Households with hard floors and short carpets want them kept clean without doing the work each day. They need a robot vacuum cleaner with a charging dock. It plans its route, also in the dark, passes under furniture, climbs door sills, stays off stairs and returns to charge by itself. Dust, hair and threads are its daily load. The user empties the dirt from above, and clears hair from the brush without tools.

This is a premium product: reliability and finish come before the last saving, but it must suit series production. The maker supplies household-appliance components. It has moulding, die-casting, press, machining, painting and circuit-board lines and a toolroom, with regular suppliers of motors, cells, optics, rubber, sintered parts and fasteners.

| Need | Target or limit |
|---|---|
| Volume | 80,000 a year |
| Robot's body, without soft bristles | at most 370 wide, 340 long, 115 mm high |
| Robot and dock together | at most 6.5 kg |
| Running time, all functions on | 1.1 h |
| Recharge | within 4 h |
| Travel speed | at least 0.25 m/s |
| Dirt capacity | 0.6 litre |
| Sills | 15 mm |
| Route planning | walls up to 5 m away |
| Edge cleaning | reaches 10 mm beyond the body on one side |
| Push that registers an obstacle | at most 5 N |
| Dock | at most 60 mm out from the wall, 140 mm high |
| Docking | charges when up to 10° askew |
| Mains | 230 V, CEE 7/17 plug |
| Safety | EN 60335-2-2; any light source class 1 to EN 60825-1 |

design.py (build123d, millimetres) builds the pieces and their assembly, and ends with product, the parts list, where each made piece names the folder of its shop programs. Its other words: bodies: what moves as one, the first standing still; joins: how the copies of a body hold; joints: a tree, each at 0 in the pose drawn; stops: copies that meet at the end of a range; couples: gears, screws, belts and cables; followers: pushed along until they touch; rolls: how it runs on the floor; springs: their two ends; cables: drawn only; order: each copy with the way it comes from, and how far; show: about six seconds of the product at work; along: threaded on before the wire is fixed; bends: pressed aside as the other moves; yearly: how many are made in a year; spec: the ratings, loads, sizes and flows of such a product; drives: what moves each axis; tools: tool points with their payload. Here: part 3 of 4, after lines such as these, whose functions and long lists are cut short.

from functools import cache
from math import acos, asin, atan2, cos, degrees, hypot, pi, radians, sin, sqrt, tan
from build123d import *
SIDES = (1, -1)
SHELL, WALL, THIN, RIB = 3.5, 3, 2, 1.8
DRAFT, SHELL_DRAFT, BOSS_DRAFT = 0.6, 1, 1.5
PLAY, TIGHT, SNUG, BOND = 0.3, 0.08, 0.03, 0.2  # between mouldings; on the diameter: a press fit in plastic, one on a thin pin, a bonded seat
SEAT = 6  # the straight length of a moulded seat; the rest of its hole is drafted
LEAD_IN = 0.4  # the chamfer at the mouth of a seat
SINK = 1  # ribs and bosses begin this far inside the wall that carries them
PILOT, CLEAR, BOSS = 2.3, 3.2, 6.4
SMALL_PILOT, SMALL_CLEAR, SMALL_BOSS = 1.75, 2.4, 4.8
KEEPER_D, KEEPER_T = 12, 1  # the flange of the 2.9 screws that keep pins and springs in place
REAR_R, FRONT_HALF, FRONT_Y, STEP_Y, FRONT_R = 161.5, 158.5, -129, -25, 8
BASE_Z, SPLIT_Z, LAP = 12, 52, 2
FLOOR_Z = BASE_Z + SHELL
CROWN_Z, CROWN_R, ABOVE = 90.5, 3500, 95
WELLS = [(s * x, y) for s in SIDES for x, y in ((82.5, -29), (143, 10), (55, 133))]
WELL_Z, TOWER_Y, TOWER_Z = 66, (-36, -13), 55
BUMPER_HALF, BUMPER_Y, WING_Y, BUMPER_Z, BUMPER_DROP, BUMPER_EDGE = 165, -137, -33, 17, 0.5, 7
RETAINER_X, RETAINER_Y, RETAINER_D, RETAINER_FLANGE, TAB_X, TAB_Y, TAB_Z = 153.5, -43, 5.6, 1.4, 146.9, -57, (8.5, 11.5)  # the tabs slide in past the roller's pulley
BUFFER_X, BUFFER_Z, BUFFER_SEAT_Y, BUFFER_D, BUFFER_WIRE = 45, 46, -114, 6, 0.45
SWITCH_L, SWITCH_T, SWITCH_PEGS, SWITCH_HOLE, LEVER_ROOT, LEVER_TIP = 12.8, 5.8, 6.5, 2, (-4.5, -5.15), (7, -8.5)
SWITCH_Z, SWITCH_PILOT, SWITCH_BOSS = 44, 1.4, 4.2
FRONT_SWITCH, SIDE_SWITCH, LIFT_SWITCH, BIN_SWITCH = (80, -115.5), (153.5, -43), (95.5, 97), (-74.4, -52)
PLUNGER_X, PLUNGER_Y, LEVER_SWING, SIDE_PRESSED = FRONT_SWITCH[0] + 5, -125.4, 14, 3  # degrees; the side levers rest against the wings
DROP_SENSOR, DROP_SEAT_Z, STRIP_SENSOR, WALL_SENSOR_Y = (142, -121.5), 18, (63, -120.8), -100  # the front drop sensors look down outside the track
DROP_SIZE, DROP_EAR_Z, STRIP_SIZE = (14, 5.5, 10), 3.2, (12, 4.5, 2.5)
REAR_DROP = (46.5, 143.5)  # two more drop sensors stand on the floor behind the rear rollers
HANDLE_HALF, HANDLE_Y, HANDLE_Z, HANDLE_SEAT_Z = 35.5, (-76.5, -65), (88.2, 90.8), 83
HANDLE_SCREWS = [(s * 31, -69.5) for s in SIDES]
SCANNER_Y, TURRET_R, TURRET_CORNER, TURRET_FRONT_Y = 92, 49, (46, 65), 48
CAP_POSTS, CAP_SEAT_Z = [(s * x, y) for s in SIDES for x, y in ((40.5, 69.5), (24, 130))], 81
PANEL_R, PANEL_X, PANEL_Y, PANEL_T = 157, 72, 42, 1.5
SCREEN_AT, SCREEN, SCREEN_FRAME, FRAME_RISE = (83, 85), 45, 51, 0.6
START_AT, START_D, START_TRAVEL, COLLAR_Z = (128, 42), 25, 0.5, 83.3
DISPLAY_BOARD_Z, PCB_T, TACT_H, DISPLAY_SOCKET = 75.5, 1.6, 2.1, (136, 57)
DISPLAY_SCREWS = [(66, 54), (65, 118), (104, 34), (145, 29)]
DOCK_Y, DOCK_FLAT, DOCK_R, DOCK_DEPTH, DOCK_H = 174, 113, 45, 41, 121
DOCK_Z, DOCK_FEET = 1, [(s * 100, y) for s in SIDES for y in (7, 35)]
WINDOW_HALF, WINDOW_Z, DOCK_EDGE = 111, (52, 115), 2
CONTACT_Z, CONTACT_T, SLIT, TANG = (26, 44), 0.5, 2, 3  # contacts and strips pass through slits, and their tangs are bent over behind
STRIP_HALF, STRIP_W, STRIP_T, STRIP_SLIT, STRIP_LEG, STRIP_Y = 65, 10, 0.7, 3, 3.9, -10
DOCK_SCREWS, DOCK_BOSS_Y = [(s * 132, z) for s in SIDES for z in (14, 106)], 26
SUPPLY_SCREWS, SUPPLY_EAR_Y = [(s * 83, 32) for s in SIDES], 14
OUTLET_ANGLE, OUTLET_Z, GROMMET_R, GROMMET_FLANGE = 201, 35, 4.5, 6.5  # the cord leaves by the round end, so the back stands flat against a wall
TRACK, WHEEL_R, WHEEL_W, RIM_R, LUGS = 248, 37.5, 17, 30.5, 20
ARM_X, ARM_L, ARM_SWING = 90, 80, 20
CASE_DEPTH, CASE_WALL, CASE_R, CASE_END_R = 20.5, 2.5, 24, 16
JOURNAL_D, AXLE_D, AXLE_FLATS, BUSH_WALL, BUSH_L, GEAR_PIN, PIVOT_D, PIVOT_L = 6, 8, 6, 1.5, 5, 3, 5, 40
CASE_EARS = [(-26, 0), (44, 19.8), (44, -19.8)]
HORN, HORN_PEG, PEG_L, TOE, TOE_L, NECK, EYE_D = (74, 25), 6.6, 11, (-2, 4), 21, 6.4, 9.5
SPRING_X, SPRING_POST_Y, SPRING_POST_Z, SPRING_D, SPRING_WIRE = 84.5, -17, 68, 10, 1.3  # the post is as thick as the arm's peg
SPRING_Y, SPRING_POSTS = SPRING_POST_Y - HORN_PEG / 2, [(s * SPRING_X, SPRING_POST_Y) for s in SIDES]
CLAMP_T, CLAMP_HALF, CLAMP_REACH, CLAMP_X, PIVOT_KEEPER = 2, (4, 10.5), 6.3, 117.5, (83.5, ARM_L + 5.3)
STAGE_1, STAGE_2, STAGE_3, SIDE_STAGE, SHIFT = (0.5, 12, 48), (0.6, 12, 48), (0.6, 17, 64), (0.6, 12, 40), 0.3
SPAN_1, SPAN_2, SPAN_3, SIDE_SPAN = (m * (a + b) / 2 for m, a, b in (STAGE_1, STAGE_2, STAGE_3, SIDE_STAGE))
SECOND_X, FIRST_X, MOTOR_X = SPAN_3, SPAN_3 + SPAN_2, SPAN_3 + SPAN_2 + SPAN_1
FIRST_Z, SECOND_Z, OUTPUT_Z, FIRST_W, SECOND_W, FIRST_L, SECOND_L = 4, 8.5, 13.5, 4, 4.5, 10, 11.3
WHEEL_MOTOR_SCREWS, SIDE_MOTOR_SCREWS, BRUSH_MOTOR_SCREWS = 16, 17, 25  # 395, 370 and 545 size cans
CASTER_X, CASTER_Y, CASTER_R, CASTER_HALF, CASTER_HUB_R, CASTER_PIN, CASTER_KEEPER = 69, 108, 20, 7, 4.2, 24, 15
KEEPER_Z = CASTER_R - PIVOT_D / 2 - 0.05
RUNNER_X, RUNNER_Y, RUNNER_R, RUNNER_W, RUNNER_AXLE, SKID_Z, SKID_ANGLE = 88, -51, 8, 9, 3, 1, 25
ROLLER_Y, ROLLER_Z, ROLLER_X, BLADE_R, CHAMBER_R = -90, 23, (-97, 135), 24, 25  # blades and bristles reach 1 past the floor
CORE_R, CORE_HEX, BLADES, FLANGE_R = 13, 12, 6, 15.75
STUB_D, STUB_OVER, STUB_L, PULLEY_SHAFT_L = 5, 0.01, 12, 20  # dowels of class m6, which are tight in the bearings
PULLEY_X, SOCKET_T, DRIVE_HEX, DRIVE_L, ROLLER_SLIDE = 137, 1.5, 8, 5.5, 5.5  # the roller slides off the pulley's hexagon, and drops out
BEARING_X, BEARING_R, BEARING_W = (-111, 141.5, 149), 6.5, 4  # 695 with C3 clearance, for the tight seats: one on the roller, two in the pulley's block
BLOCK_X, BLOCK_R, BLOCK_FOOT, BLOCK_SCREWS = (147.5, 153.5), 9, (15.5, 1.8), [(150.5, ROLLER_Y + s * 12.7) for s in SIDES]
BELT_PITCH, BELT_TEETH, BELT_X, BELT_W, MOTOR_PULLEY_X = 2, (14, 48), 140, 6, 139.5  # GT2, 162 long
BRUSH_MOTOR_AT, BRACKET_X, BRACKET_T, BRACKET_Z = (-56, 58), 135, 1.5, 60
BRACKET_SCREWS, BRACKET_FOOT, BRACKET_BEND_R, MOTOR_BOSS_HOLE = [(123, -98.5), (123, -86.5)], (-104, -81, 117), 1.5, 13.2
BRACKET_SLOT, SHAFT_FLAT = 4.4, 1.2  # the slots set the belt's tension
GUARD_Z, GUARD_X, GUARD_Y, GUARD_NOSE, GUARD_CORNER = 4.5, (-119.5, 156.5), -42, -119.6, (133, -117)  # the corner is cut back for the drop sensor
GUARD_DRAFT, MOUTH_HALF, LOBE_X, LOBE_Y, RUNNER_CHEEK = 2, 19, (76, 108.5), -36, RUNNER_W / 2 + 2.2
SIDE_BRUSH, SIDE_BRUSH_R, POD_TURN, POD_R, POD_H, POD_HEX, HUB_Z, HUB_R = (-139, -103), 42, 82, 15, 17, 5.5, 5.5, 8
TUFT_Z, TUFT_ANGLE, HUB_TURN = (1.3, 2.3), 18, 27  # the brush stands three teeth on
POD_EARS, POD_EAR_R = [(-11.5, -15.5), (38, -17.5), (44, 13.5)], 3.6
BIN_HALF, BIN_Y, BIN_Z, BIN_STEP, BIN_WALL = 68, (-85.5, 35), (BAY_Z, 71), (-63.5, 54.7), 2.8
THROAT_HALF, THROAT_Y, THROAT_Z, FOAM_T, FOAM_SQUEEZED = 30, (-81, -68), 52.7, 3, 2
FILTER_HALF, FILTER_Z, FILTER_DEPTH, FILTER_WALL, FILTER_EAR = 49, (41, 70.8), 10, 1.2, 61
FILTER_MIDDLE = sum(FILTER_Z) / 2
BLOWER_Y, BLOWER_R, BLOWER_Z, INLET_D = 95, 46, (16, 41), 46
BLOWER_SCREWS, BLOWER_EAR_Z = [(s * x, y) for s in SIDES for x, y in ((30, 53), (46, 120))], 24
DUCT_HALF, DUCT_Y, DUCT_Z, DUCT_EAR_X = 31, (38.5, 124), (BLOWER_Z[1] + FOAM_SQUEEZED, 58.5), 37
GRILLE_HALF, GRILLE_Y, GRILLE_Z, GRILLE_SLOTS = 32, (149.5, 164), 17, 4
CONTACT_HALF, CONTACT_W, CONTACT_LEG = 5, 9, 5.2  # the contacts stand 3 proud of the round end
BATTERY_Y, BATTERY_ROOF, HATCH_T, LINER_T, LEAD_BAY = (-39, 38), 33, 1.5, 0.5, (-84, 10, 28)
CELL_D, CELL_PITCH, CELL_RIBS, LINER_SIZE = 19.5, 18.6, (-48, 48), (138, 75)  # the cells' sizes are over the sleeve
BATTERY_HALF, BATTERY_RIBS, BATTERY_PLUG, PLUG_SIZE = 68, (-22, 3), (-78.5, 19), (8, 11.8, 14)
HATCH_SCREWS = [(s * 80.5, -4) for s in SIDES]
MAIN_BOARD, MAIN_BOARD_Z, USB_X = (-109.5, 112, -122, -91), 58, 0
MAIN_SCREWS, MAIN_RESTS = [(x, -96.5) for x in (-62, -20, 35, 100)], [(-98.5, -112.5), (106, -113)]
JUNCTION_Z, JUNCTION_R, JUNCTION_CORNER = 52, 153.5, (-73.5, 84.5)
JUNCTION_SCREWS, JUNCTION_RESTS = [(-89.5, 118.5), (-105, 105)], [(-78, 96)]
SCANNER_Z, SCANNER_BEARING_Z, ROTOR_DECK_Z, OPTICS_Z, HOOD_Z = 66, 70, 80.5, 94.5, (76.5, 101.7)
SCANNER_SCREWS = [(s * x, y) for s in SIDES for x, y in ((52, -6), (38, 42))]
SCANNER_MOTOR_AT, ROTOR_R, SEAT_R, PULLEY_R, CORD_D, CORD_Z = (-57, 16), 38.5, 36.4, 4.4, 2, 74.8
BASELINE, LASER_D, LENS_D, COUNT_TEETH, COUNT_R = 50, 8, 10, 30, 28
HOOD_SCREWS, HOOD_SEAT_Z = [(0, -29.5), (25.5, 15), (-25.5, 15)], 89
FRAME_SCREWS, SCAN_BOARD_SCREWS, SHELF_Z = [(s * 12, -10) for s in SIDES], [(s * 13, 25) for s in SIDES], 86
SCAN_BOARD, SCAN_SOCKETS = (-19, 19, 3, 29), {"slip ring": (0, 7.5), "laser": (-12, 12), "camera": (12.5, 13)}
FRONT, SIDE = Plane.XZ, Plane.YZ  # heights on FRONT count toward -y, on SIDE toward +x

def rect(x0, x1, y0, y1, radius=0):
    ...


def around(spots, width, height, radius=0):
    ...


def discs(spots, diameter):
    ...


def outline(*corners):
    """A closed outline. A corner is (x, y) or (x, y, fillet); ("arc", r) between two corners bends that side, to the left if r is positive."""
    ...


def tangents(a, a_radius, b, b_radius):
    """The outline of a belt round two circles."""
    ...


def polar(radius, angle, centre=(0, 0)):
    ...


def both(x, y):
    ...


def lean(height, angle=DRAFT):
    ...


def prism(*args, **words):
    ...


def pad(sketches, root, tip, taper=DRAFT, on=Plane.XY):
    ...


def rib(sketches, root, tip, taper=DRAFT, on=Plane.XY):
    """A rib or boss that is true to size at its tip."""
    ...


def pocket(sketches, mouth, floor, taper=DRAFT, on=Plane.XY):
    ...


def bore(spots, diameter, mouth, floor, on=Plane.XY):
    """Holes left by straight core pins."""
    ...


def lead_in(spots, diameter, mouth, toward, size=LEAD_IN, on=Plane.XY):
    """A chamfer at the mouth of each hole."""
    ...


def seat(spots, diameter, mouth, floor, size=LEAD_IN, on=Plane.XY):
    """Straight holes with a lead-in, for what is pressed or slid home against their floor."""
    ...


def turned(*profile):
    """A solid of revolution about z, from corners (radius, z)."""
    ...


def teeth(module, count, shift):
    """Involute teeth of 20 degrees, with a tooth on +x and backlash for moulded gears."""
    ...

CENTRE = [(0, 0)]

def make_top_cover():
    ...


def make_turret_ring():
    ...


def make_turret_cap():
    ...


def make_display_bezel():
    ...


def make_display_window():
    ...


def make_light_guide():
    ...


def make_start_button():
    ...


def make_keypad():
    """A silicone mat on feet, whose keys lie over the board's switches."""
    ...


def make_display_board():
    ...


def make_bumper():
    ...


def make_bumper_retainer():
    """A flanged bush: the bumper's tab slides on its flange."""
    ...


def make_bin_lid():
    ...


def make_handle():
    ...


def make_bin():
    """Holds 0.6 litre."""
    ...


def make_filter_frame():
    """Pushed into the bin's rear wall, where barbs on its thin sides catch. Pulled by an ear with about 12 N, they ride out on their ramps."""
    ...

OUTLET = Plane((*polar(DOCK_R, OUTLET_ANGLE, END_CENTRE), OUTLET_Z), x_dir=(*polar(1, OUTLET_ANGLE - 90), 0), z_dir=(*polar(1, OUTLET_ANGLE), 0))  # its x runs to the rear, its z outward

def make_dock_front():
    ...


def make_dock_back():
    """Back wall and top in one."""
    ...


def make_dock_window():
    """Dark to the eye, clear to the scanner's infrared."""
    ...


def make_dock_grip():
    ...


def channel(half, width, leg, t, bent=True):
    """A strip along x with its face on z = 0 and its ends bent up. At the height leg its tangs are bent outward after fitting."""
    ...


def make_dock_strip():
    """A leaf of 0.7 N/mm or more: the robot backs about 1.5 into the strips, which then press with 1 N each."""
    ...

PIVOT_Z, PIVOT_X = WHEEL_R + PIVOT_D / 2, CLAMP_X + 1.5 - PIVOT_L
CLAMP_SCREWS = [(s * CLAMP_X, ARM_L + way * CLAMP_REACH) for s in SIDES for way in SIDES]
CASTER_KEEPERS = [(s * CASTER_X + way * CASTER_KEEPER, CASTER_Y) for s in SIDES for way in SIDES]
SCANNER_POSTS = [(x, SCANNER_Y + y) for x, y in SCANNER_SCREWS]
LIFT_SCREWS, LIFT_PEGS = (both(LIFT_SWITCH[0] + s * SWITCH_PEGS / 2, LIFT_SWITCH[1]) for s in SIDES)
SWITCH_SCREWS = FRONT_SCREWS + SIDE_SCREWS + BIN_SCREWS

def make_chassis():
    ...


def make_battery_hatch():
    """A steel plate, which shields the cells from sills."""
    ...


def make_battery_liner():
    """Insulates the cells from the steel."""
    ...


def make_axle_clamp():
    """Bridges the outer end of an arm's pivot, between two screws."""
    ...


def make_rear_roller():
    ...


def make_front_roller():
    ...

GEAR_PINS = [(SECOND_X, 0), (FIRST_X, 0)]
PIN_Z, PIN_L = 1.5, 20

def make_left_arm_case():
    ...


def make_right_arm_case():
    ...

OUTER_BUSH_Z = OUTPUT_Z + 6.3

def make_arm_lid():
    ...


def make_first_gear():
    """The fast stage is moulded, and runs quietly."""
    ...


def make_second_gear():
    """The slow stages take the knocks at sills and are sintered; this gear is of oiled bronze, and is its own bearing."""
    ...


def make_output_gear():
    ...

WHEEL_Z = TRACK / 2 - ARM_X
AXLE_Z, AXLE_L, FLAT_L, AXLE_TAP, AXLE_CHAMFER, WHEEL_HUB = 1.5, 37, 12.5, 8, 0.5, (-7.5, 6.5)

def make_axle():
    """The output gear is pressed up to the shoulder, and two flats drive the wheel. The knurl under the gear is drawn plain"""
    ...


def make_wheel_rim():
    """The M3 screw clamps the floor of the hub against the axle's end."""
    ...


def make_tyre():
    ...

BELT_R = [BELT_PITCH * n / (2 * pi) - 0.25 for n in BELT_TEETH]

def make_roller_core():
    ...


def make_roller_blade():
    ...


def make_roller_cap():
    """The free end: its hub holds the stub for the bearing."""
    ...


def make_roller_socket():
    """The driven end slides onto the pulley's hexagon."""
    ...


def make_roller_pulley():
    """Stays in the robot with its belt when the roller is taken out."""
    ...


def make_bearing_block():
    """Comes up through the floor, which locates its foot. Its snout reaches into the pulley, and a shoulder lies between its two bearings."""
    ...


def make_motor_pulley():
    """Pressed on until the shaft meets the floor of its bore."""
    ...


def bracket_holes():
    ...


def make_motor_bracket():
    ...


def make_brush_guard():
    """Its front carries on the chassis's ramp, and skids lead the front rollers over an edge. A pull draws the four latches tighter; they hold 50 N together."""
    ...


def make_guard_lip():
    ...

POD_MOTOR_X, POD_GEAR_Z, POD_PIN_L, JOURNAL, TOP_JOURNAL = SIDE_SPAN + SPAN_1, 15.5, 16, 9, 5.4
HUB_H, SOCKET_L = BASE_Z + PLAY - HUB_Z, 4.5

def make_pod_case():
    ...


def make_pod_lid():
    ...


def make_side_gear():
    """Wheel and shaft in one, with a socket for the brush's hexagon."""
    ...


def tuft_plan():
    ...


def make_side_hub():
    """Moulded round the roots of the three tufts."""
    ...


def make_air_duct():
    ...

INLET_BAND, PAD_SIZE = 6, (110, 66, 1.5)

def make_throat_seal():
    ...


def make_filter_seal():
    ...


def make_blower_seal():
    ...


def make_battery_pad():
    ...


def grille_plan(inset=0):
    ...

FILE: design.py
def make_exhaust_grille():
    """Its face follows the round end. The contacts wrap over a bar in its middle, and touch the dock's strips first up to 12 degrees askew."""
    half, low, high = GRILLE_HALF - 0.2, GRILLE_Z + 0.05, SPLIT_Z - 0.1
    pitch, back = (high - low - 5) / GRILLE_SLOTS, GRILLE_Y[1] + CONTACT_T - CONTACT_LEG
    with BuildPart() as grille:
        pad(rect(-half, half, low, high, 1), -GRILLE_Y[0], -GRILLE_Y[1], on=FRONT)
        add(prism(grille_plan() + rect(CONTACT_T - CONTACT_HALF, CONTACT_HALF - CONTACT_T, 0, GRILLE_Y[1]), BASE_Z, ABOVE, 0), mode=Mode.INTERSECT)
        pad(rect(-half - 5, half + 5, low + 1, high - 1, 1), -GRILLE_Y[0], -GRILLE_Y[0] - THIN, 0, FRONT)
        add(prism(rect(THIN - half, half - THIN, low + RIB, high - RIB), -GRILLE_Y[0], -back, on=FRONT) & prism(grille_plan(THIN), BASE_Z, ABOVE, 0), mode=Mode.SUBTRACT)
        pocket(rect(-1.5, 1.5, low + WALL, high - WALL), -back, THIN - GRILLE_Y[1], on=FRONT)
        pocket(around([(s * 18.5, low + 2.5 + pitch * (k + 0.5)) for s in SIDES for k in range(GRILLE_SLOTS)], 19, 5, 2), -GRILLE_Y[1], -GRILLE_Y[0] - THIN, on=FRONT)
        pocket(around([(s * (CONTACT_HALF + 0.1 - SLIT / 2), z) for s in SIDES for z in CONTACT_Z], SLIT, CONTACT_W + 2 * PLAY), -GRILLE_Y[1], SINK - back, on=FRONT)
    return grille.part


def make_charge_contact():
    return channel(CONTACT_HALF, CONTACT_W, CONTACT_LEG, CONTACT_T)


# ---------------------------------------------------------------- scanner

SCANNER_BEARING = (25, 37, 7)  # 6805
SLIP_RING_D, SLIP_STUB_D, FORK_SIZE, CAMERA_BACK, LASER_BACK = 12.5, 5, (8, 4.5, 7), (13, 10.6, 2, 5), 3
SLIP_POCKET_D, SLIP_MOUTH = SLIP_RING_D + 1, 1.5  # the slip ring floats, so only the 6805 guides the rotor; a dab of soft silicone in the pocket's mouth keeps it from turning
SCAN_MOTOR_SCREWS = [(SCANNER_MOTOR_AT[0], SCANNER_MOTOR_AT[1] + s * 8) for s in SIDES]


def make_scanner_base():
    top, post, crest = SCANNER_Z + THIN, (SCANNER_BEARING[0] - BOND) / 2, SCANNER_BEARING_Z + SCANNER_BEARING[2]
    with BuildPart() as base:
        with BuildSketch(Plane.XY.offset(SCANNER_Z)):
            Circle(ROTOR_R + 2.5)
            add([*(tangents((x * 0.6, y * 0.6), 12, (x, y), 5) for x, y in SCANNER_SCREWS), tangents((-20, 6), 20, SCANNER_MOTOR_AT, 13.5)])
        extrude(amount=THIN)
        pad(discs(CENTRE, 2 * ROTOR_R + 4) - discs(CENTRE, 2 * ROTOR_R + 0.5), top, top + 3, 0)
        add(turned((0, top), (post + 1.5, top), (post + 1.5, SCANNER_BEARING_Z), (post, SCANNER_BEARING_Z), (post, crest - LEAD_IN), (post - LEAD_IN, crest), (0, crest)))
        pocket(discs(CENTRE, 2 * post - 4) - discs(CENTRE, SLIP_RING_D + 3.6), SCANNER_Z, crest - THIN, SHELL_DRAFT)
        # The slip ring stands on a ledge, and the fork sensor in a rim.
        bore(CENTRE, SLIP_POCKET_D, SCANNER_Z + 1 + SEAT, SCANNER_Z + 1)
        pocket(discs(CENTRE, SLIP_POCKET_D), SCANNER_Z + 1 + SEAT, crest, -5)
        lead_in(CENTRE, SLIP_POCKET_D, crest, top, SLIP_MOUTH)
        bore(CENTRE, SLIP_RING_D - 3.5, SCANNER_Z + 1, SCANNER_Z)
        pad(around([(COUNT_R, 0)], FORK_SIZE[0] + 2.6, FORK_SIZE[1] + 2.6)[0] - around([(COUNT_R, 0)], FORK_SIZE[0] + 0.1, FORK_SIZE[1] + 0.1)[0], top, top + 1.5, 0)
        bore([(COUNT_R, 0)], 3, SCANNER_Z, top)
        bore(SCANNER_SCREWS, CLEAR, SCANNER_Z, top)
        bore([SCANNER_MOTOR_AT], 6.4, SCANNER_Z, top)
        bore(SCAN_MOTOR_SCREWS, 1.8, SCANNER_Z, top)
    return base.part


ROTOR_FOOT_Z = CORD_Z - 2.8


def make_scanner_rotor():
    floor, ring, under = SCANNER_BEARING_Z + SCANNER_BEARING[2], (SCANNER_BEARING[1] + BOND) / 2, ROTOR_DECK_Z - THIN
    with BuildPart() as rotor:
        add(turned(((SLIP_STUB_D + BOND) / 2, ROTOR_DECK_Z), (SEAT_R - 0.07, ROTOR_DECK_Z), (SEAT_R, CORD_Z - 1.1), (ROTOR_R, CORD_Z - 1.3), (ROTOR_R, ROTOR_FOOT_Z), (SEAT_R - RIB, ROTOR_FOOT_Z), (SEAT_R - RIB - 0.1, under),
                   (ring + 2.4, under), (ring + 2.3, SCANNER_BEARING_Z), (ring + 0.4, SCANNER_BEARING_Z), (ring, SCANNER_BEARING_Z + 0.4), (ring, floor), (ring - 1.4, floor), (ring - 1.4, under), ((SLIP_STUB_D + BOND) / 2, under)))
        # The teeth that the fork sensor counts; a short one marks the index.
        pad(discs(CENTRE, 2 * COUNT_R + 1.6) - discs(CENTRE, 2 * COUNT_R - 1.6), under, under - 3, 0)
        pad([Rot(0, 0, 360 * k / COUNT_TEETH) * rect(COUNT_R - 0.6, COUNT_R + 0.6, -1.5, 1.5 if k else 0) for k in range(COUNT_TEETH)], under - 3, under - 6, 0)
        rib(discs(HOOD_SCREWS, SMALL_BOSS), ROTOR_DECK_Z, HOOD_SEAT_Z - 1.5)
        rib(discs(FRAME_SCREWS + SCAN_BOARD_SCREWS, SMALL_BOSS), ROTOR_DECK_Z, SHELF_Z)
        bore(HOOD_SCREWS + FRAME_SCREWS + SCAN_BOARD_SCREWS, SMALL_PILOT, HOOD_SEAT_Z, ROTOR_DECK_Z - 0.5)
    return rotor.part


def hood_windows():
    return [prism(discs([(s * BASELINE / 2, OPTICS_Z)], d), 15, ROTOR_R + 5, -SHELL_DRAFT, FRONT) for s, d in ((-1, LASER_D - 1), (1, LENS_D - 1.5))]


def make_scanner_hood():
    with BuildPart() as hood:
        pad(discs(CENTRE, 2 * ROTOR_R), *HOOD_Z)
        fillet(hood.edges().group_by(Axis.Z)[-1], 1.5)
        pocket(discs(CENTRE, 2 * SEAT_R + 0.6), HOOD_Z[0], HOOD_Z[1] - 1.5)
        rib(discs(HOOD_SCREWS, 7.6), HOOD_Z[1] - SINK, HOOD_SEAT_Z - 1.5)
        pocket(discs(HOOD_SCREWS, 5), HOOD_SEAT_Z, HOOD_Z[1], -DRAFT)
        bore(HOOD_SCREWS, SMALL_CLEAR, HOOD_SEAT_Z, HOOD_SEAT_Z - 1.5)
        add(hood_windows(), mode=Mode.SUBTRACT)
    return hood.part


def make_optics_frame():
    """Holds laser and camera rigidly, a baseline apart. Each lies against a stop, and the camera's square back stands on two pads, which keep its line level."""
    top, (_, height, face, back) = SHELF_Z + THIN, CAMERA_BACK
    with BuildPart() as frame:
        pad(rect(-32.3, 32.3, -14.5, face, 2) - rect(-3.5, 3.5, -2.5, 5, 1.5), SHELF_Z, top, 0)
        rib(rect(-BASELINE / 2 + 4.5, BASELINE / 2 - 5.5, -6.2, -4.6), top, top + 4)
        for x, size, rear in ((-BASELINE / 2, LASER_D, LASER_BACK), (BASELINE / 2, LENS_D, back)):
            pad(rect(x - 5.5, x + 5.5, 0, rear + RIB), SHELF_Z, top, 0)
            rib(around([(x, -11.5), (x, face - 1.2)], size + 3.2, THIN), top, OPTICS_Z - 0.5)
            bore([(x, OPTICS_Z)], size + 0.06, -face, 14, FRONT)
            rib(rect(x - 4, x + 4, rear + 0.05, rear + RIB - 0.1), top, OPTICS_Z - 2.5)
        pad([rect(BASELINE / 2 + s * 4.2, BASELINE / 2 + s * 5.5, face + PLAY, back - PLAY) for s in SIDES], top, OPTICS_Z - height / 2, 0)
        bore(FRAME_SCREWS, SMALL_CLEAR, SHELF_Z, top)
    return frame.part


def make_scanner_pulley():
    """Its groove lies on z = 0. It is pressed on until the shaft meets the floor of its bore."""
    floor = SCANNER_Z + SCANNER_MOTOR[5] - CORD_Z
    with BuildPart() as pulley:
        add(turned((0, -4.5), (2.8, -4.5), (2.9, -2.4), (6.2, -2.4), (6.2, -1.3), (PULLEY_R + 1, -CORD_D / 2), ("arc", -CORD_D / 2), (PULLEY_R, 0), ("arc", -CORD_D / 2),
                   (PULLEY_R + 1, CORD_D / 2), (6.2, 1.3), (6.2, 2.4), (2.2, 2.4), (2.1, floor + 1), (0, floor + 1)))
        seat(CENTRE, SCANNER_MOTOR[4] - 2 * SNUG, -4.5, floor, 0.3)
    return pulley.part


def make_scanner_board():
    with BuildPart() as board:
        pad(rect(*SCAN_BOARD, 2), 0, PCB_T, 0)
        bore(SCAN_BOARD_SCREWS, SMALL_CLEAR, 0, PCB_T)
    return board.part


def make_main_board():
    with BuildPart() as board:
        pad(rect(*MAIN_BOARD, 2), 0, PCB_T, 0)
        bore(MAIN_SCREWS, CLEAR, 0, PCB_T)
    return board.part


def make_junction_board():
    x, y = JUNCTION_CORNER
    with BuildPart() as board:
        pad(outline((x, y, 2), (x, sqrt(JUNCTION_R ** 2 - x * x), 2), ("arc", JUNCTION_R), (-sqrt(JUNCTION_R ** 2 - y * y), y, 2)), 0, PCB_T, 0)
        bore(JUNCTION_SCREWS, CLEAR, 0, PCB_T)
    return board.part


def coil(diameter, wire, length):
    """A spring is drawn as the tube that it fills, without its coils and hooks"""
    with BuildPart() as spring:
        with BuildSketch():
            Circle(diameter / 2)
            Circle(diameter / 2 - wire, mode=Mode.SUBTRACT)
        extrude(amount=length)
    return spring.part


SPRING_L, BUFFER_L = HORN[0] + HORN_PEG / 2 - SPRING_Y, BUFFER_SEAT_Y - BUMPER_Y - SHELL - 0.1


def make_arm_spring():
    """Its length is that inside its loops, which stand crosswise, round the chassis's post and the arm's peg."""
    return coil(SPRING_D, SPRING_WIRE, SPRING_L)


def make_bumper_spring():
    return coil(BUFFER_D, BUFFER_WIRE, BUFFER_L)


# ---------------------------------------------------------------- bought parts, to their catalogue sizes

@cache
def screw(size, length, head, height, point):
    """A pan-head screw with a cross recess."""
    with BuildPart() as part:
        add(turned((0, -length), (size / 2 - min(point, 0.4 * size), -length), (size / 2, point - length), (size / 2, 0), (head / 2, 0), (head / 2, 0.55 * height), (0.33 * head, height), (0, height)))
        pocket(around(CENTRE, 0.5 * head, 0.12 * head)[0] + around(CENTRE, 0.12 * head, 0.5 * head)[0], height, 0.5 * height, 0)
    return part.part


def tapping(size, length):
    return screw(size, length, round(1.9 * size, 1), 0.83 * size, 0.8 * size)


def tube(outside, inside, length):
    return coil(outside, (outside - inside) / 2, length)


def bush(size):
    with BuildPart() as sleeve:
        add(tube(size + 2 * BUSH_WALL, size + 0.04, BUSH_L))
        chamfer(sleeve.edges().filter_by(GeomType.CIRCLE), 0.3)
    return sleeve.part


def dowel(size, length):
    edge = size / 10
    return turned((0, 0), (size / 2 - edge, 0), (size / 2, edge), (size / 2, length - edge), (size / 2 - edge, length), (0, length))


def flanged_screw():
    with BuildPart() as part:
        add(Pos(0, 0, KEEPER_T) * tapping(2.9, 9.5 + KEEPER_T))
        pad(discs(CENTRE, KEEPER_D), 0, KEEPER_T, 0)
    return part.part


# Motors: can and its length, boss and its height, shaft and its length, screw spacing and thread, room for an encoder behind
WHEEL_MOTOR, BRUSH_MOTOR = (27.7, 47, 10, 2, 2.3, 9, WHEEL_MOTOR_SCREWS, 2.5, 6), (35.8, 50, 13, 3.5, 3.17, 12, BRUSH_MOTOR_SCREWS, 3, 6)
SIDE_MOTOR, SCANNER_MOTOR = (24.4, 31, 6.4, 1.7, 2, 8.5, SIDE_MOTOR_SCREWS, 3, 0), (24.4, 12.3, 6.2, 1.5, 2, 11.5, 16, 1.6, 0)


def motor_can(size, length, boss, boss_h, shaft, shaft_l, spacing, thread, encoder):
    with BuildPart() as can:
        add(turned((0, boss_h), (boss / 2, boss_h), (boss / 2, 0), (size / 2, 0, 1), (size / 2, -length, 0.5), (0, -length)))
        if encoder:
            pad([discs(CENTRE, size - 4)], -length, -length - 1.6, 0)
            pad(rect(-4, 4, 8, 11), -length - 1.6, -length - encoder + 1, 0)
        else:
            pad(around([(0, s * 8) for s in SIDES], 2, 0.5), -length, -length - 2.5, 0)
        bore(CENTRE, shaft + 0.06, boss_h, -length - 2)
        bore([(0, s * spacing / 2) for s in SIDES], thread, 0, -5)
    return can.part


def motor_rotor(size, length, boss, boss_h, shaft, shaft_l, spacing, thread, encoder, flat=0):
    with BuildPart() as rotor:
        pad(discs(CENTRE, shaft), shaft_l, -length - encoder, 0)
        if flat:
            pocket(rect(flat, shaft, -shaft, shaft), shaft_l, boss_h + 0.5, 0)
        if encoder:
            pad(discs(CENTRE, 14), -length - encoder, -length - 3, 0)
    return rotor.part


def motor_threads(motor):
    size, spacing = motor[7], motor[6]
    return [{"male": False, "d": size, "pitch": {1.6: 0.35, 2.5: 0.45, 3: 0.5}[size], "from": [0, s * spacing / 2, 0], "to": [0, s * spacing / 2, -5]} for s in SIDES]


def pinion(shaft):
    with BuildPart() as gear:
        extrude(teeth(*STAGE_1[:2], SHIFT), 5)
        bore(CENTRE, shaft - 0.01, 0, 5)
    return gear.part


def blower_housing():
    (low, high), y = BLOWER_Z, BLOWER_Y
    with BuildPart() as housing:
        pad([discs(CENTRE, 2 * BLOWER_R) + rect(-28, 28, 0, GRILLE_Y[0] - y - 0.2)], low, high, 0)
        pad([tangents((x * 0.8, (v - y) * 0.8), 6, (x, v - y), 4) for x, v in BLOWER_SCREWS], BLOWER_EAR_Z, BLOWER_EAR_Z + 2.5, 0)
        pad(discs(both(DUCT_EAR_X, 0), 8), high, DUCT_Z[0], 0)
        pocket([discs(CENTRE, 2 * BLOWER_R - 6) + rect(-26, 26, 0, y)], low + 4, high - 2.5, 0)
        pad(discs(CENTRE, 30), low + 4, low + 10, 0)
        bore(CENTRE, INLET_D, high, high - 2.5)
        bore(CENTRE, 3.06, low + 10, low + 1)
        bore([(x, v - y) for x, v in BLOWER_SCREWS], CLEAR, BLOWER_EAR_Z, BLOWER_EAR_Z + 2.5)
        bore(both(DUCT_EAR_X, 0), 3, DUCT_Z[0], high - 2.5)
    return housing.part


def blower_impeller():
    low, high = BLOWER_Z
    vane = outline((20, 0), ("arc", 30), (36, 14), (35.2, 14.8), ("arc", -29), (20, 1.2))
    with BuildPart() as impeller:
        add(turned((0, low + 1.2), (1.5, low + 1.2), (1.5, low + 10.3), (16, low + 10.3), (16, low + 5), (39, low + 5), (39, low + 6.5), (17.5, low + 6.5), (17.5, low + 12, 1), (0, low + 12)))
        pad([Rot(0, 0, 40 * k) * vane for k in range(9)], low + 6.5, high - 4.5, 0)
        pad(discs(CENTRE, 78) - discs(CENTRE, INLET_D), high - 4.5, high - 3.3, 0)
    return impeller.part


def switch_body():
    """Subminiature microswitch, two holes of 2 at 6.5; its lever faces -y."""
    with BuildPart() as body:
        pad(rect(-SWITCH_L / 2, SWITCH_L / 2, -5, 1.5), 0, SWITCH_T, 0)
        pad(around([(5.08 * k, 3) for k in (-1, 0, 1)], 0.9, 3), 2.6, 3.2, 0)
        bore(both(SWITCH_PEGS / 2, 0), SWITCH_HOLE, 0, SWITCH_T)
    return body.part


def switch_lever(tip_y=LEVER_TIP[1]):
    with BuildPart() as lever:
        pad(outline((-4.7, -5), (-4.5, -5), (LEVER_TIP[0], tip_y + 0.3), (LEVER_TIP[0], tip_y), (-4.5, -5.3), (-4.7, -5.3)), 0.9, SWITCH_T - 0.9, 0)
    return lever.part

def block(width, depth, height, radius=0):
    with BuildPart() as part:
        pad(around(CENTRE, width, depth, radius), 0, height, 0)
    return part.part


def drop_sensor():
    with BuildPart() as sensor:
        add(block(*DROP_SIZE))
        pad(around(CENTRE, DROP_SIZE[0] + 4, DROP_SIZE[1]), DROP_EAR_Z, DROP_EAR_Z + 1.5, 0)
        bore(both(3, 0), 4, 0, 0.6)
    return sensor.part


def wall_sensor():
    with BuildPart() as sensor:
        add(block(9, 16, SPLIT_Z - SWITCH_Z - 0.1))
        bore([(s * 4, 4) for s in SIDES], 5, -4.5, -3.9, SIDE)
    return sensor.part


def fork_sensor():
    with BuildPart() as sensor:
        add(block(*FORK_SIZE))
        pocket(around(CENTRE, 3, 5), FORK_SIZE[2], 2.5, 0)
    return sensor.part


def battery_pack():
    """Eight 18650 cells in a sleeve, with the protection board and its socket at their end."""
    with BuildPart() as pack:
        pad(discs([(CELL_PITCH * (k - 1.5), CELL_D / 2) for k in range(4)], CELL_D), -65.5, 65.5, 0, SIDE)
        pad(rect(-28, 28, 1.5, 18), -BATTERY_HALF, BATTERY_HALF, 0, SIDE)
        x, y = BATTERY_PLUG[0], BATTERY_PLUG[1] - sum(BATTERY_Y) / 2
        pad(rect(x - 5, -BATTERY_HALF, y - 7, y + 7), 1.5, 12, 0)
        pocket(around([(x, y)], PLUG_SIZE[0] - 0.02, PLUG_SIZE[1] - 0.02), 12, 6, 0)
    return pack.part


def pleats():
    inset = FILTER_WALL + lean(FILTER_DEPTH)
    half, low, high = FILTER_HALF - inset, FILTER_Z[0] + inset, FILTER_Z[1] - inset
    folds = [(-half + half * k / 15, k % 2 * 6) for k in range(31)]
    with BuildPart() as pack:
        pad(outline(*folds, *((x, y + 1.6) for x, y in reversed(folds))), low, high, 0)
    return pack.part


def toothed_belt():
    small, large = BELT_R
    with BuildPart() as belt:
        pad(tangents((ROLLER_Y, ROLLER_Z), large + 0.7, BRUSH_MOTOR_AT, small + 0.7) - tangents((ROLLER_Y, ROLLER_Z), large, BRUSH_MOTOR_AT, small), 0, BELT_W, 0, SIDE)
    return belt.part


def round_belt():
    path = tangents((0, 0), SEAT_R + CORD_D / 2, SCANNER_MOTOR_AT, PULLEY_R + CORD_D / 2).wire()
    with BuildPart() as belt:
        with BuildSketch(Plane(path @ 0, z_dir=path % 0)):
            Circle(CORD_D / 2)
        sweep(path=path)
    return belt.part


def tuft():
    """Free, it runs straight on and ends 4 under the floor; it is drawn as the floor bends it."""
    (low, high), slope = TUFT_Z, tan(radians(TUFT_ANGLE))
    knee = HUB_R + (HUB_Z + low) / slope
    with BuildPart() as bristles:
        pad(outline((4, low), (HUB_R, low), (knee, -HUB_Z, 20), (SIDE_BRUSH_R, -HUB_Z), (SIDE_BRUSH_R, high - low - HUB_Z), (knee, high - low - HUB_Z, 20), (HUB_R, high), (4, high)), -5, 5, 0, FRONT)
        add(prism(tuft_plan(), -HUB_Z - 1, high + 1, 0), mode=Mode.INTERSECT)
    return bristles.part


def camera():
    width, height, face, back = CAMERA_BACK
    with BuildPart() as module:
        pad(discs(CENTRE, LENS_D), -face, 15, 0, FRONT)
        pad(around(CENTRE, width, height), -back, -face, 0, FRONT)
        bore(CENTRE, 6, 15, 14, FRONT)
    return module.part


def laser():
    with BuildPart() as module:
        pad(discs(CENTRE, LASER_D), -LASER_BACK, 15, 0, FRONT)
        bore(CENTRE, 4, 15, 14, FRONT)
    return module.part


def supply():
    x = SUPPLY_SCREWS[0][0]
    with BuildPart() as brick:
        pad(around(CENTRE, 150, 50, 4), -8, -DOCK_DEPTH + 4, 0, FRONT)
        pad(around(CENTRE, 2 * x + 10, 12, 4), -SUPPLY_EAR_Y, -SUPPLY_EAR_Y - 2.5, 0, FRONT)
        bore(both(x, 0), CLEAR, -SUPPLY_EAR_Y, -SUPPLY_EAR_Y - 2.5, FRONT)
    return brick.part


def grommet():
    """Its neck lies in the wall, under z = 0."""
    inside = -SHELL - 0.55
    return turned((3, inside - 2), (GROMMET_FLANGE, inside - 2), (GROMMET_FLANGE, inside), (GROMMET_R, inside), (GROMMET_R, 0), (GROMMET_FLANGE, 0), (GROMMET_FLANGE, 1.5), (4, 4), (3, 4))


def mains_plug():
    """CEE 7/17, along z: pins of 4.8 at 19."""
    with BuildPart() as plug:
        add(turned((0, 0), (18.4, 0), (18.4, -18), (15, -24), (9, -44), (5, -62), (0, -62)))
        pad(discs(both(9.5, 0), 4.8), 0, 19, 0)
    return plug.part


# ---------------------------------------------------------------- places

FLIP, TO_FRONT, TO_REAR, TO_LEFT = Rot(180, 0, 0), Rot(90, 0, 0), Rot(-90, 0, 0), Location(SIDE)
ARMS = [Location(Plane((s * ARM_X, 0, WHEEL_R), x_dir=(0, 1, 0), z_dir=(s, 0, 0))) for s in SIDES]
HALF_TOOTH = Rot(0, 0, 180 / STAGE_1[1])
ROLLER = Pos(0, ROLLER_Y, ROLLER_Z) * TO_LEFT * Rot(0, 0, 180 / BLADES)
BRUSH_DRIVE = Pos(BRACKET_X, *BRUSH_MOTOR_AT) * TO_LEFT
POD = Pos(*SIDE_BRUSH, FLOOR_Z) * Rot(0, 0, POD_TURN)
HUB = Pos(*SIDE_BRUSH, HUB_Z) * Rot(0, 0, POD_TURN + HUB_TURN)
SIDE_GEAR_AT, SIDE_MOTOR_AT = (polar(reach, POD_TURN, SIDE_BRUSH) for reach in (SIDE_SPAN, POD_MOTOR_X))
SCANNER, BLOWER, DOCK = Pos(0, SCANNER_Y, 0), Pos(0, BLOWER_Y, 0), Pos(0, DOCK_Y, DOCK_Z)
OVER = Pos(0, 0, SWITCH_T) * Rot(0, 180, 0)  # a switch on the right side lies on its other face
SWITCHES = [Pos(*FRONT_SWITCH, SWITCH_Z), Pos(-FRONT_SWITCH[0], FRONT_SWITCH[1], SWITCH_Z) * OVER,
            Pos(*SIDE_SWITCH, SWITCH_Z) * Rot(0, 0, 90), Pos(-SIDE_SWITCH[0], SIDE_SWITCH[1], SWITCH_Z) * Rot(0, 0, -90) * OVER,
            Pos(*LIFT_SWITCH, FLOOR_Z), Pos(-LIFT_SWITCH[0], LIFT_SWITCH[1], FLOOR_Z) * OVER]
BIN_SWITCH_PLACE = Pos(*BIN_SWITCH, SWITCH_Z) * Rot(0, 0, 90)
LEVERS = [place * Pos(*LEVER_ROOT) * Rot(0, 0, turn) * Pos(*LEVER_ROOT).inverse() for place, turn in zip(SWITCHES, (0, 0, SIDE_PRESSED, SIDE_PRESSED, 0, 0))]
PACK_Z = BASE_Z + LINER_T
PLUG_AT = (-30, DOCK_Y + 85, 18.4)


def at(spots, z, turn=Location()):
    return [Pos(x, y, z) * turn for x, y in spots]


if __name__ == "__main__":
    arm_lid, first_gear, second_gear, output_gear, axle = make_arm_lid(), make_first_gear(), make_second_gear(), make_output_gear(), make_axle()
    switch, lever, clamp, blade, keeper = switch_body(), switch_lever(), make_axle_clamp(), make_roller_blade(), flanged_screw()
    assembly = Compound(children=[
        Location() * make_chassis(),  # Chassis-1
        Location() * make_top_cover(),  # Top cover-1
        *[place * tapping(2.9, 13) for place in at(WELLS, WELL_Z - 2.5, FLIP)],  # Cover screw
        Location() * make_turret_ring(),  # Turret ring-1
        Location() * make_turret_cap(),  # Turret cap-1
        *[place * tapping(2.2, 16) for place in at(CAP_POSTS, CAP_SEAT_Z, FLIP)],  # Cap screw
        Location() * make_display_bezel(),  # Display bezel-1
        Location() * make_display_window(),  # Display window-1
        Location() * make_light_guide(),  # Light guide-1
        Pos(*START_AT, COLLAR_Z) * make_start_button(),  # Start button-1
        Location() * make_keypad(),  # Keypad-1
        Pos(0, 0, DISPLAY_BOARD_Z) * make_display_board(),  # Display board-1
        Pos(*SCREEN_AT, DISPLAY_BOARD_Z + PCB_T) * block(SCREEN + 2, SCREEN + 2, 6, 5),  # Display-1
        *[place * tapping(2.2, 6.5) for place in at(DISPLAY_SCREWS, DISPLAY_BOARD_Z, FLIP)],  # Display screw
        Location() * make_bumper(),  # Bumper-1
        *[place * make_bumper_retainer() for place in at(both(RETAINER_X, RETAINER_Y), TAB_Z[0] - 0.2)],  # Bumper retainer
        *[place * tapping(2.9, 13) for place in at(both(RETAINER_X, RETAINER_Y), TAB_Z[0] - 0.2 - RETAINER_FLANGE, FLIP)],  # Retainer screw
        *[Pos(s * BUFFER_X, BUFFER_SEAT_Y - 0.1, BUFFER_Z) * TO_FRONT * make_bumper_spring() for s in SIDES],  # Bumper spring
        *[place * switch for place in SWITCHES],  # Switch
        *[place * lever for place in LEVERS],  # Switch lever
        *[place * tapping(1.8, 10) for place in at(SWITCH_SCREWS, SWITCH_Z + SWITCH_T) + at(LIFT_SCREWS, FLOOR_Z + SWITCH_T)],  # Switch screw
        BIN_SWITCH_PLACE * switch,  # Bin switch-1
        BIN_SWITCH_PLACE * switch_lever(BIN_SWITCH[0] + BIN_HALF - lean(BIN_Z[1] - SWITCH_Z - SWITCH_T)),  # Bin switch lever-1
        *[place * drop_sensor() for place in at(both(*DROP_SENSOR), DROP_SEAT_Z - DROP_EAR_Z) + at(both(*REAR_DROP), FLOOR_Z - DROP_EAR_Z)],  # Drop sensor
        *[place * block(*STRIP_SIZE) for place in at(both(*STRIP_SENSOR), FLOOR_Z)],  # Strip sensor
        Pos(4.8 - FRONT_HALF, WALL_SENSOR_Y, SWITCH_Z) * wall_sensor(),  # Wall sensor-1
        Location() * make_bin(),  # Bin-1
        Location() * make_bin_lid(),  # Bin lid-1
        Location() * make_handle(),  # Handle-1
        *[place * tapping(2.2, 6.5) for place in at(HANDLE_SCREWS, HANDLE_SEAT_Z - THIN, FLIP)],  # Handle screw
        Location() * make_filter_frame(),  # Filter frame-1
        Pos(0, BIN_Y[1] - FILTER_DEPTH + 1, 0) * pleats(),  # Filter pleats-1
        Pos(0, sum(THROAT_Y) / 2, THROAT_Z) * make_throat_seal(),  # Throat seal-1
        Pos(0, DUCT_Y[0], FILTER_MIDDLE) * TO_FRONT * make_filter_seal(),  # Filter seal-1
        BLOWER * Pos(0, 0, BLOWER_Z[1]) * make_blower_seal(),  # Blower seal-1
        Location() * make_air_duct(),  # Air duct-1
        *[place * screw(3, 6, 5.6, 2.4, 0.36) for place in at(both(DUCT_EAR_X, BLOWER_Y), DUCT_Z[0] + THIN)],  # Duct screw
        BLOWER * blower_housing(),  # Blower-1
        BLOWER * blower_impeller(),  # Impeller-1
        *[place * tapping(2.9, 9.5) for place in at(BLOWER_SCREWS, BLOWER_EAR_Z + 2.5)],  # Blower screw
        Location() * make_exhaust_grille(),  # Exhaust grille-1
        *[Pos(0, GRILLE_Y[1] + CONTACT_T, z) * TO_FRONT * make_charge_contact() for z in CONTACT_Z],  # Charge contact
        Pos(0, sum(BATTERY_Y) / 2, PACK_Z) * battery_pack(),  # Battery-1
        Pos(*BATTERY_PLUG, PACK_Z + 6) * block(*PLUG_SIZE),  # Battery plug-1
        Pos(0, 0, BATTERY_ROOF - PAD_SIZE[2]) * make_battery_pad(),  # Battery pad-1
        Pos(0, 0, BASE_Z - HATCH_T) * make_battery_hatch(),  # Battery hatch-1
        Pos(0, sum(BATTERY_Y) / 2, BASE_Z) * make_battery_liner(),  # Battery liner-1
        *[place * tapping(2.9, 9.5) for place in at(HATCH_SCREWS, BASE_Z - HATCH_T, FLIP)],  # Hatch screw
        Pos(0, 0, MAIN_BOARD_Z) * make_main_board(),  # Main board-1
        *[place * tapping(2.9, 9.5) for place in at(MAIN_SCREWS, MAIN_BOARD_Z + PCB_T)],  # Board screw
        Pos(0, 0, JUNCTION_Z) * make_junction_board(),  # Junction board-1
        *[place * tapping(2.9, 9.5) for place in at(JUNCTION_SCREWS, JUNCTION_Z + PCB_T)],  # Junction screw
        ARMS[0] * make_left_arm_case(),  # Left arm case-1
        ARMS[1] * make_right_arm_case(),  # Right arm case-1
        *[arm * Pos(0, 0, CASE_DEPTH) * arm_lid for arm in ARMS],  # Arm lid
        *[arm * place * tapping(2.2, 9.5) for arm in ARMS for place in at(CASE_EARS, CASE_DEPTH + CASE_WALL)],  # Case screw
        *[arm * Pos(0, 0, SINK) * bush(JOURNAL_D) for arm in ARMS],  # Bush
        *[arm * Pos(0, 0, OUTER_BUSH_Z) * bush(AXLE_D) for arm in ARMS],  # Outer bush
        *[arm * place * dowel(GEAR_PIN, PIN_L) for arm in ARMS for place in at(GEAR_PINS, PIN_Z)],  # Gear pin
        *[arm * Pos(HORN[0], s * HORN[1], -PEG_L) * FLIP * keeper for arm, s in zip(ARMS, SIDES)],  # Peg screw
        *[arm * Pos(MOTOR_X, 0, 0) * Rot(0, 0, 90 - 90 * s) * motor_can(*WHEEL_MOTOR) for arm, s in zip(ARMS, SIDES)],  # Wheel motor
        *[arm * Pos(MOTOR_X, 0, 0) * motor_rotor(*WHEEL_MOTOR) for arm in ARMS],  # Wheel motor rotor
        *[arm * Pos(MOTOR_X, s * WHEEL_MOTOR_SCREWS / 2, CASE_WALL) * screw(2.5, 6, 5, 2.1, 0.3) for arm in ARMS for s in SIDES],  # Wheel motor screw
        *[arm * Pos(MOTOR_X, 0, FIRST_Z - 0.7) * HALF_TOOTH * pinion(WHEEL_MOTOR[4]) for arm in ARMS],  # Wheel pinion
        *[arm * Pos(FIRST_X, 0, FIRST_Z) * HALF_TOOTH * first_gear for arm in ARMS],  # First gear
        *[arm * Pos(SECOND_X, 0, SECOND_Z) * second_gear for arm in ARMS],  # Second gear
        *[arm * Pos(0, 0, OUTPUT_Z) * output_gear for arm in ARMS],  # Output gear
        *[arm * Pos(0, 0, AXLE_Z) * axle for arm in ARMS],  # Axle
        *[arm * Pos(0, 0, WHEEL_Z) * make_wheel_rim() for arm in ARMS],  # Wheel rim
        *[arm * Pos(0, 0, WHEEL_Z) * make_tyre() for arm in ARMS],  # Tyre
        *[arm * Pos(0, 0, WHEEL_Z + WHEEL_HUB[1]) * tube(9, 3.2, 0.8) for arm in ARMS],  # Wheel washer
        *[arm * Pos(0, 0, WHEEL_Z + WHEEL_HUB[1] + 0.8) * screw(3, 8, 5.6, 2.4, 0.36) for arm in ARMS],  # Wheel screw
        *[arm * Pos(ARM_L, 0, PIVOT_X - ARM_X) * dowel(PIVOT_D, PIVOT_L) for arm in ARMS],  # Pivot pin
        *[Pos(s * SPRING_X, SPRING_Y, WHEEL_R + HORN[1]) * TO_REAR * make_arm_spring() for s in SIDES],  # Arm spring
        *[Pos(s * CASTER_X, CASTER_Y, CASTER_R) * TO_LEFT * make_rear_roller() for s in SIDES],  # Rear roller
        *[Pos(s * CASTER_X - CASTER_PIN / 2, CASTER_Y, CASTER_R) * TO_LEFT * dowel(PIVOT_D, CASTER_PIN) for s in SIDES],  # Roller pin
        *[place * clamp for place in at(both(CLAMP_X, ARM_L), PIVOT_Z)],  # Axle clamp
        *[place * tapping(2.9, 9.5) for place in at(CLAMP_SCREWS, PIVOT_Z + CLAMP_T)],  # Clamp screw
        *[place * keeper for place in at(both(*PIVOT_KEEPER), PIVOT_Z) + at(CASTER_KEEPERS, KEEPER_Z, FLIP) + at(SPRING_POSTS, SPRING_POST_Z)],  # Keeper screw
        ROLLER * Pos(0, 0, ROLLER_X[0]) * make_roller_core(),  # Roller core-1
        *[ROLLER * Pos(0, 0, ROLLER_X[0] + 0.2) * Rot(0, 0, 30 + 120 * k) * blade for k in range(BLADES // 2)],  # Roller blade
        *[ROLLER * Pos(0, 0, ROLLER_X[0] + 0.2) * Rot(0, 0, 90 + 120 * k) * blade for k in range(BLADES // 2)],  # Bristle strip
        ROLLER * Pos(0, 0, ROLLER_X[0]) * FLIP * make_roller_cap(),  # Roller cap-1
        ROLLER * Pos(0, 0, BEARING_X[0]) * dowel(STUB_D + STUB_OVER, STUB_L),  # Roller stub-1
        ROLLER * Pos(0, 0, ROLLER_X[1]) * make_roller_socket(),  # Roller socket-1
        ROLLER * Pos(0, 0, PULLEY_X) * make_roller_pulley(),  # Roller pulley-1
        ROLLER * Pos(0, 0, BEARING_X[2] + BEARING_W - PULLEY_SHAFT_L) * dowel(STUB_D + STUB_OVER, PULLEY_SHAFT_L),  # Pulley shaft-1
        Location() * make_bearing_block(),  # Bearing block-1
        *[place * tapping(2.2, 9.5) for place in at(BLOCK_SCREWS, FLOOR_Z - BLOCK_FOOT[1], FLIP)],  # Block screw
        *[ROLLER * Pos(0, 0, x) * tube(7.5, STUB_D, BEARING_W) for x in BEARING_X],  # Roller bearing inner ring
        *[ROLLER * Pos(0, 0, x) * tube(2 * BEARING_R, 8, BEARING_W) for x in BEARING_X],  # Roller bearing outer ring
        Pos(BELT_X, 0, 0) * toothed_belt(),  # Toothed belt-1
        BRUSH_DRIVE * Rot(0, 0, 90) * motor_can(*BRUSH_MOTOR),  # Brush motor-1
        BRUSH_DRIVE * motor_rotor(*BRUSH_MOTOR, SHAFT_FLAT),  # Brush motor rotor-1
        BRUSH_DRIVE * Pos(0, 0, MOTOR_PULLEY_X - BRACKET_X) * make_motor_pulley(),  # Motor pulley-1
        Location() * make_motor_bracket(),  # Motor bracket-1
        *[Pos(BRACKET_X + BRACKET_T, y, z) * TO_LEFT * screw(3, 5, 5.6, 2.4, 0.36) for y, z in bracket_holes()],  # Brush motor screw
        *[place * tapping(2.9, 9.5) for place in at(BRACKET_SCREWS, BRACKET_Z + BRACKET_T)],  # Bracket screw
        Location() * make_brush_guard(),  # Brush guard-1
        Pos(ROLLER_X[0] + 10, ROLLER_Y + MOUTH_HALF + 0.5, GUARD_Z) * make_guard_lip(),  # Guard lip-1
        *[Pos(s * RUNNER_X, RUNNER_Y, RUNNER_R) * TO_LEFT * make_front_roller() for s in SIDES],  # Front roller
        POD * make_pod_case(),  # Pod case-1
        POD * Pos(0, 0, POD_H) * make_pod_lid(),  # Pod lid-1
        *[POD * place * tapping(2.9, 13) for place in at(POD_EARS, POD_H + THIN)],  # Pod screw
        POD * Pos(SIDE_SPAN, 0, PIN_Z) * dowel(GEAR_PIN, POD_PIN_L),  # Pod pin-1
        POD * Pos(SIDE_SPAN, 0, POD_GEAR_Z) * FLIP * HALF_TOOTH * first_gear,  # First gear-3
        POD * Rot(0, 0, HUB_TURN) * make_side_gear(),  # Side gear-1
        POD * Pos(POD_MOTOR_X, 0, POD_H + THIN) * FLIP * motor_can(*SIDE_MOTOR),  # Side motor-1
        POD * Pos(POD_MOTOR_X, 0, POD_H + THIN) * FLIP * motor_rotor(*SIDE_MOTOR),  # Side motor rotor-1
        *[POD * Pos(POD_MOTOR_X, s * SIDE_MOTOR_SCREWS / 2, POD_H) * FLIP * screw(3, 5, 5.6, 2.4, 0.36) for s in SIDES],  # Side motor screw
        POD * Pos(POD_MOTOR_X, 0, POD_GEAR_Z - 4.5) * HALF_TOOTH * pinion(SIDE_MOTOR[4]),  # Side pinion-1
        HUB * make_side_hub(),  # Side hub-1
        *[HUB * Rot(0, 0, 120 * k) * tuft() for k in range(3)],  # Tuft
        HUB * Pos(0, 0, HUB_H - THIN) * FLIP * tapping(2.2, 13),  # Hub screw-1
        SCANNER * make_scanner_base(),  # Scanner base-1
        *[place * tapping(2.9, 9.5) for place in at(SCANNER_POSTS, SCANNER_Z + THIN)],  # Scanner screw
        SCANNER * Pos(0, 0, SCANNER_BEARING_Z) * tube(28.8, SCANNER_BEARING[0], SCANNER_BEARING[2]),  # Scanner bearing inner ring-1
        SCANNER * Pos(0, 0, SCANNER_BEARING_Z) * tube(SCANNER_BEARING[1], 29.3, SCANNER_BEARING[2]),  # Scanner bearing outer ring-1
        SCANNER * Pos(0, 0, SCANNER_Z + 1) * tube(SLIP_RING_D, SLIP_STUB_D + 0.06, 11),  # Slip ring-1
        SCANNER * Pos(0, 0, SCANNER_Z + 2) * dowel(SLIP_STUB_D, 14),  # Slip ring rotor-1
        SCANNER * Pos(COUNT_R, 0, SCANNER_Z + THIN) * fork_sensor(),  # Fork sensor-1
        SCANNER * Pos(*SCANNER_MOTOR_AT, SCANNER_Z) * motor_can(*SCANNER_MOTOR),  # Scanner motor-1
        SCANNER * Pos(*SCANNER_MOTOR_AT, SCANNER_Z) * motor_rotor(*SCANNER_MOTOR),  # Scanner motor rotor-1
        *[SCANNER * place * screw(1.6, 4, 3.2, 1.3, 0.19) for place in at(SCAN_MOTOR_SCREWS, SCANNER_Z + THIN)],  # Scanner motor screw
        SCANNER * Pos(*SCANNER_MOTOR_AT, CORD_Z) * make_scanner_pulley(),  # Scanner pulley-1
        SCANNER * Pos(0, 0, CORD_Z) * round_belt(),  # Round belt-1
        SCANNER * make_scanner_rotor(),  # Scanner rotor-1
        SCANNER * make_optics_frame(),  # Optics frame-1
        SCANNER * Pos(-BASELINE / 2, 0, OPTICS_Z) * laser(),  # Laser-1
        SCANNER * Pos(BASELINE / 2, 0, OPTICS_Z) * camera(),  # Camera-1
        SCANNER * Pos(0, 0, SHELF_Z) * make_scanner_board(),  # Scanner board-1
        SCANNER * make_scanner_hood(),  # Scanner hood-1
        *[SCANNER * place * tapping(2.2, 6.5) for place in at(FRAME_SCREWS, SHELF_Z + THIN) + at(SCAN_BOARD_SCREWS, SHELF_Z + PCB_T) + at(HOOD_SCREWS, HOOD_SEAT_Z)],  # Rotor screw
        DOCK * make_dock_front(),  # Dock front-1
        DOCK * make_dock_back(),  # Dock back-1
        DOCK * make_dock_window(),  # Dock window-1
        DOCK * Pos(0, PANEL_T, sum(WINDOW_Z) / 2) * TO_REAR * block(2 * WINDOW_HALF - 12, 40, 0.3),  # Dock target-1
        DOCK * Pos(0, 0, DOCK_H - 1) * make_dock_grip(),  # Dock grip-1
        *[DOCK * place * block(10, 10, DOCK_Z + 0.4, 2) for place in at(DOCK_FEET, -DOCK_Z)],  # Dock foot
        *[DOCK * Pos(0, STRIP_Y, z - DOCK_Z) * TO_REAR * make_dock_strip() for z in CONTACT_Z],  # Dock strip
        DOCK * Pos(0, 0, SUPPLY_SCREWS[0][1]) * supply(),  # Supply-1
        *[DOCK * Pos(x, SUPPLY_EAR_Y + 2.5, z) * TO_REAR * tapping(2.9, 9.5) for x, z in SUPPLY_SCREWS],  # Supply screw
        *[DOCK * Pos(x, DOCK_BOSS_Y + 2.5, z) * TO_REAR * tapping(2.9, 13) for x, z in DOCK_SCREWS],  # Dock screw
        DOCK * Location(OUTLET) * grommet(),  # Grommet-1
        Pos(*PLUG_AT) * TO_LEFT * mains_plug(),  # Mains plug-1
    ])


# ---------------------------------------------------------------- the product

WHITE, GREY, BLACK, GREEN, SILVER = "#e9e6dc plastic", "#3b4046 plastic", "#1c1d20 plastic", "#15823f plastic", "#9c9b98 paint"
NATURAL, STEEL = "#f1efe6 plastic", "zinc steel"
UP, DOWN, LEFT, RIGHT, AHEAD, BEHIND = [0, 0, 1], [0, 0, -1], [1, 0, 0], [-1, 0, 0], [0, -1, 0], [0, 1, 0]


def made(material, finish, *names, **words):
    return {name: {"folder": name.lower().replace(" ", "_"), "material": material, "finish": finish, **words} for name in names}


def standard(size, *names):
    return {name: {"bought": size} for name in names}


def unit(name, title, material, finish, grams, **words):
    return {name: {"bought": title, "material": material, "finish": finish, "grams": grams, **words}}


def motor(name, title, sizes, grams):
    shaft = round(0.006 * sizes[4] ** 2 * (sizes[1] + sizes[5]) + sizes[8] / 3, 1)  # the armature isn't drawn, and its mass counts with the can
    return {**unit(name, title, "steel", STEEL, grams - shaft, threads=motor_threads(sizes)), **unit(name + " rotor", title, "steel", "steel", shaft)}


def copies(name, *numbers):
    """One number n gives the copies 1 to n; two give the first and the last."""
    first, last = (1, *numbers)[-2:]
    return [f"{name}-{n}" for n in range(first, last + 1)]


def put(names, way=None, travel=40, **words):
    step = {"put": [n if n[0] == "@" or n[-1].isdigit() else n + "-1" for n in ([names] if isinstance(names, str) else names)], **words}
    return {**step, "from": way, "travel": travel} if way else step


def hinge(name, on, where, axis, **words):
    return {"name": name, "type": "hinge", "on": on, "moves": name, "at": list(where), "axis": axis, **words}


MICROSWITCH, FAN = "subminiature microswitch with hinge lever, 30 V 0.1 A", "brushless DC motor with centrifugal fan, 14.4 V 25 W, 8000 rpm, with driver, tachometer and brass inserts"
RS395, RF370 = (title + " brass pinion, module 0.5, 12 teeth" for title in ("RS-395 DC motor 14.4 V 6 W, 4500 rpm, with Hall encoder and", "RF-370 DC motor 12 V 1 W, 2900 rpm, with"))
FLANGED, FLANGED_THREAD = "flanged thread-forming screw 2.9 x 9.5, flange 12", [{"male": True, "d": 2.9, "pitch": -1.06, "from": [0, 0, 0], "to": [0, 0, -9.5]}]
SLIP_RING = "capsule slip ring 12.5 mm, 4 ways 1 A"
PIECES = {
    **made("PC-ABS", "#55585c plastic", "Chassis"),
    **made("PC-ABS", WHITE, "Top cover", "Bin lid", "Dock front"),
    **made("PC-ABS", GREY, "Bumper", "Dock back", "Brush guard", "Exhaust grille"),
    **made("PC-ABS", SILVER, "Turret cap", "Turret ring"),
    **made("steel DC01", "#3b4046 paint", "Battery hatch"),
    **made("ABS", GREEN, "Handle", "Dock grip"),
    **made("ABS", BLACK, "Display bezel", "Side hub"),
    **made("PC-ABS", BLACK, "Air duct", "Scanner hood"),
    **made("acetal (POM)", BLACK, "Pod case", "Pod lid"),
    **made("aluminium 6063-T6", "aluminium", "Roller core"),
    **made("PC", "clear", "Display window", "Bin"),
    **made("PC", "#9fd13a plastic", "Light guide"),
    **made("PC", GREEN, "Start button"),
    **made("PC", "#0b0b0e plastic", "Dock window"),
    **made("PBT-GF30", BLACK, "Scanner base", "Scanner rotor", "Optics frame"),
    **made("PA6-GF30", BLACK, "Left arm case", "Right arm case", "Arm lid", "Wheel rim", "Bearing block"),
    **made("sintered bronze", "bronze", "Second gear"),
    **made("sintered steel", "steel", "Output gear"),
    **made("acetal (POM)", NATURAL, "First gear", "Roller cap", "Roller socket", "Roller pulley", "Motor pulley", "Scanner pulley", "Rear roller", "Front roller", "Bumper retainer"),
    **made("PA6", NATURAL, "Side gear"),
    **made("PP", GREEN, "Filter frame"),
    **made("TPE", "#8d8f88 plastic", "Tyre"),
    **made("silicone", "#26282c plastic", "Keypad"),
    **made("rubber EPDM", GREEN, "Roller blade"),
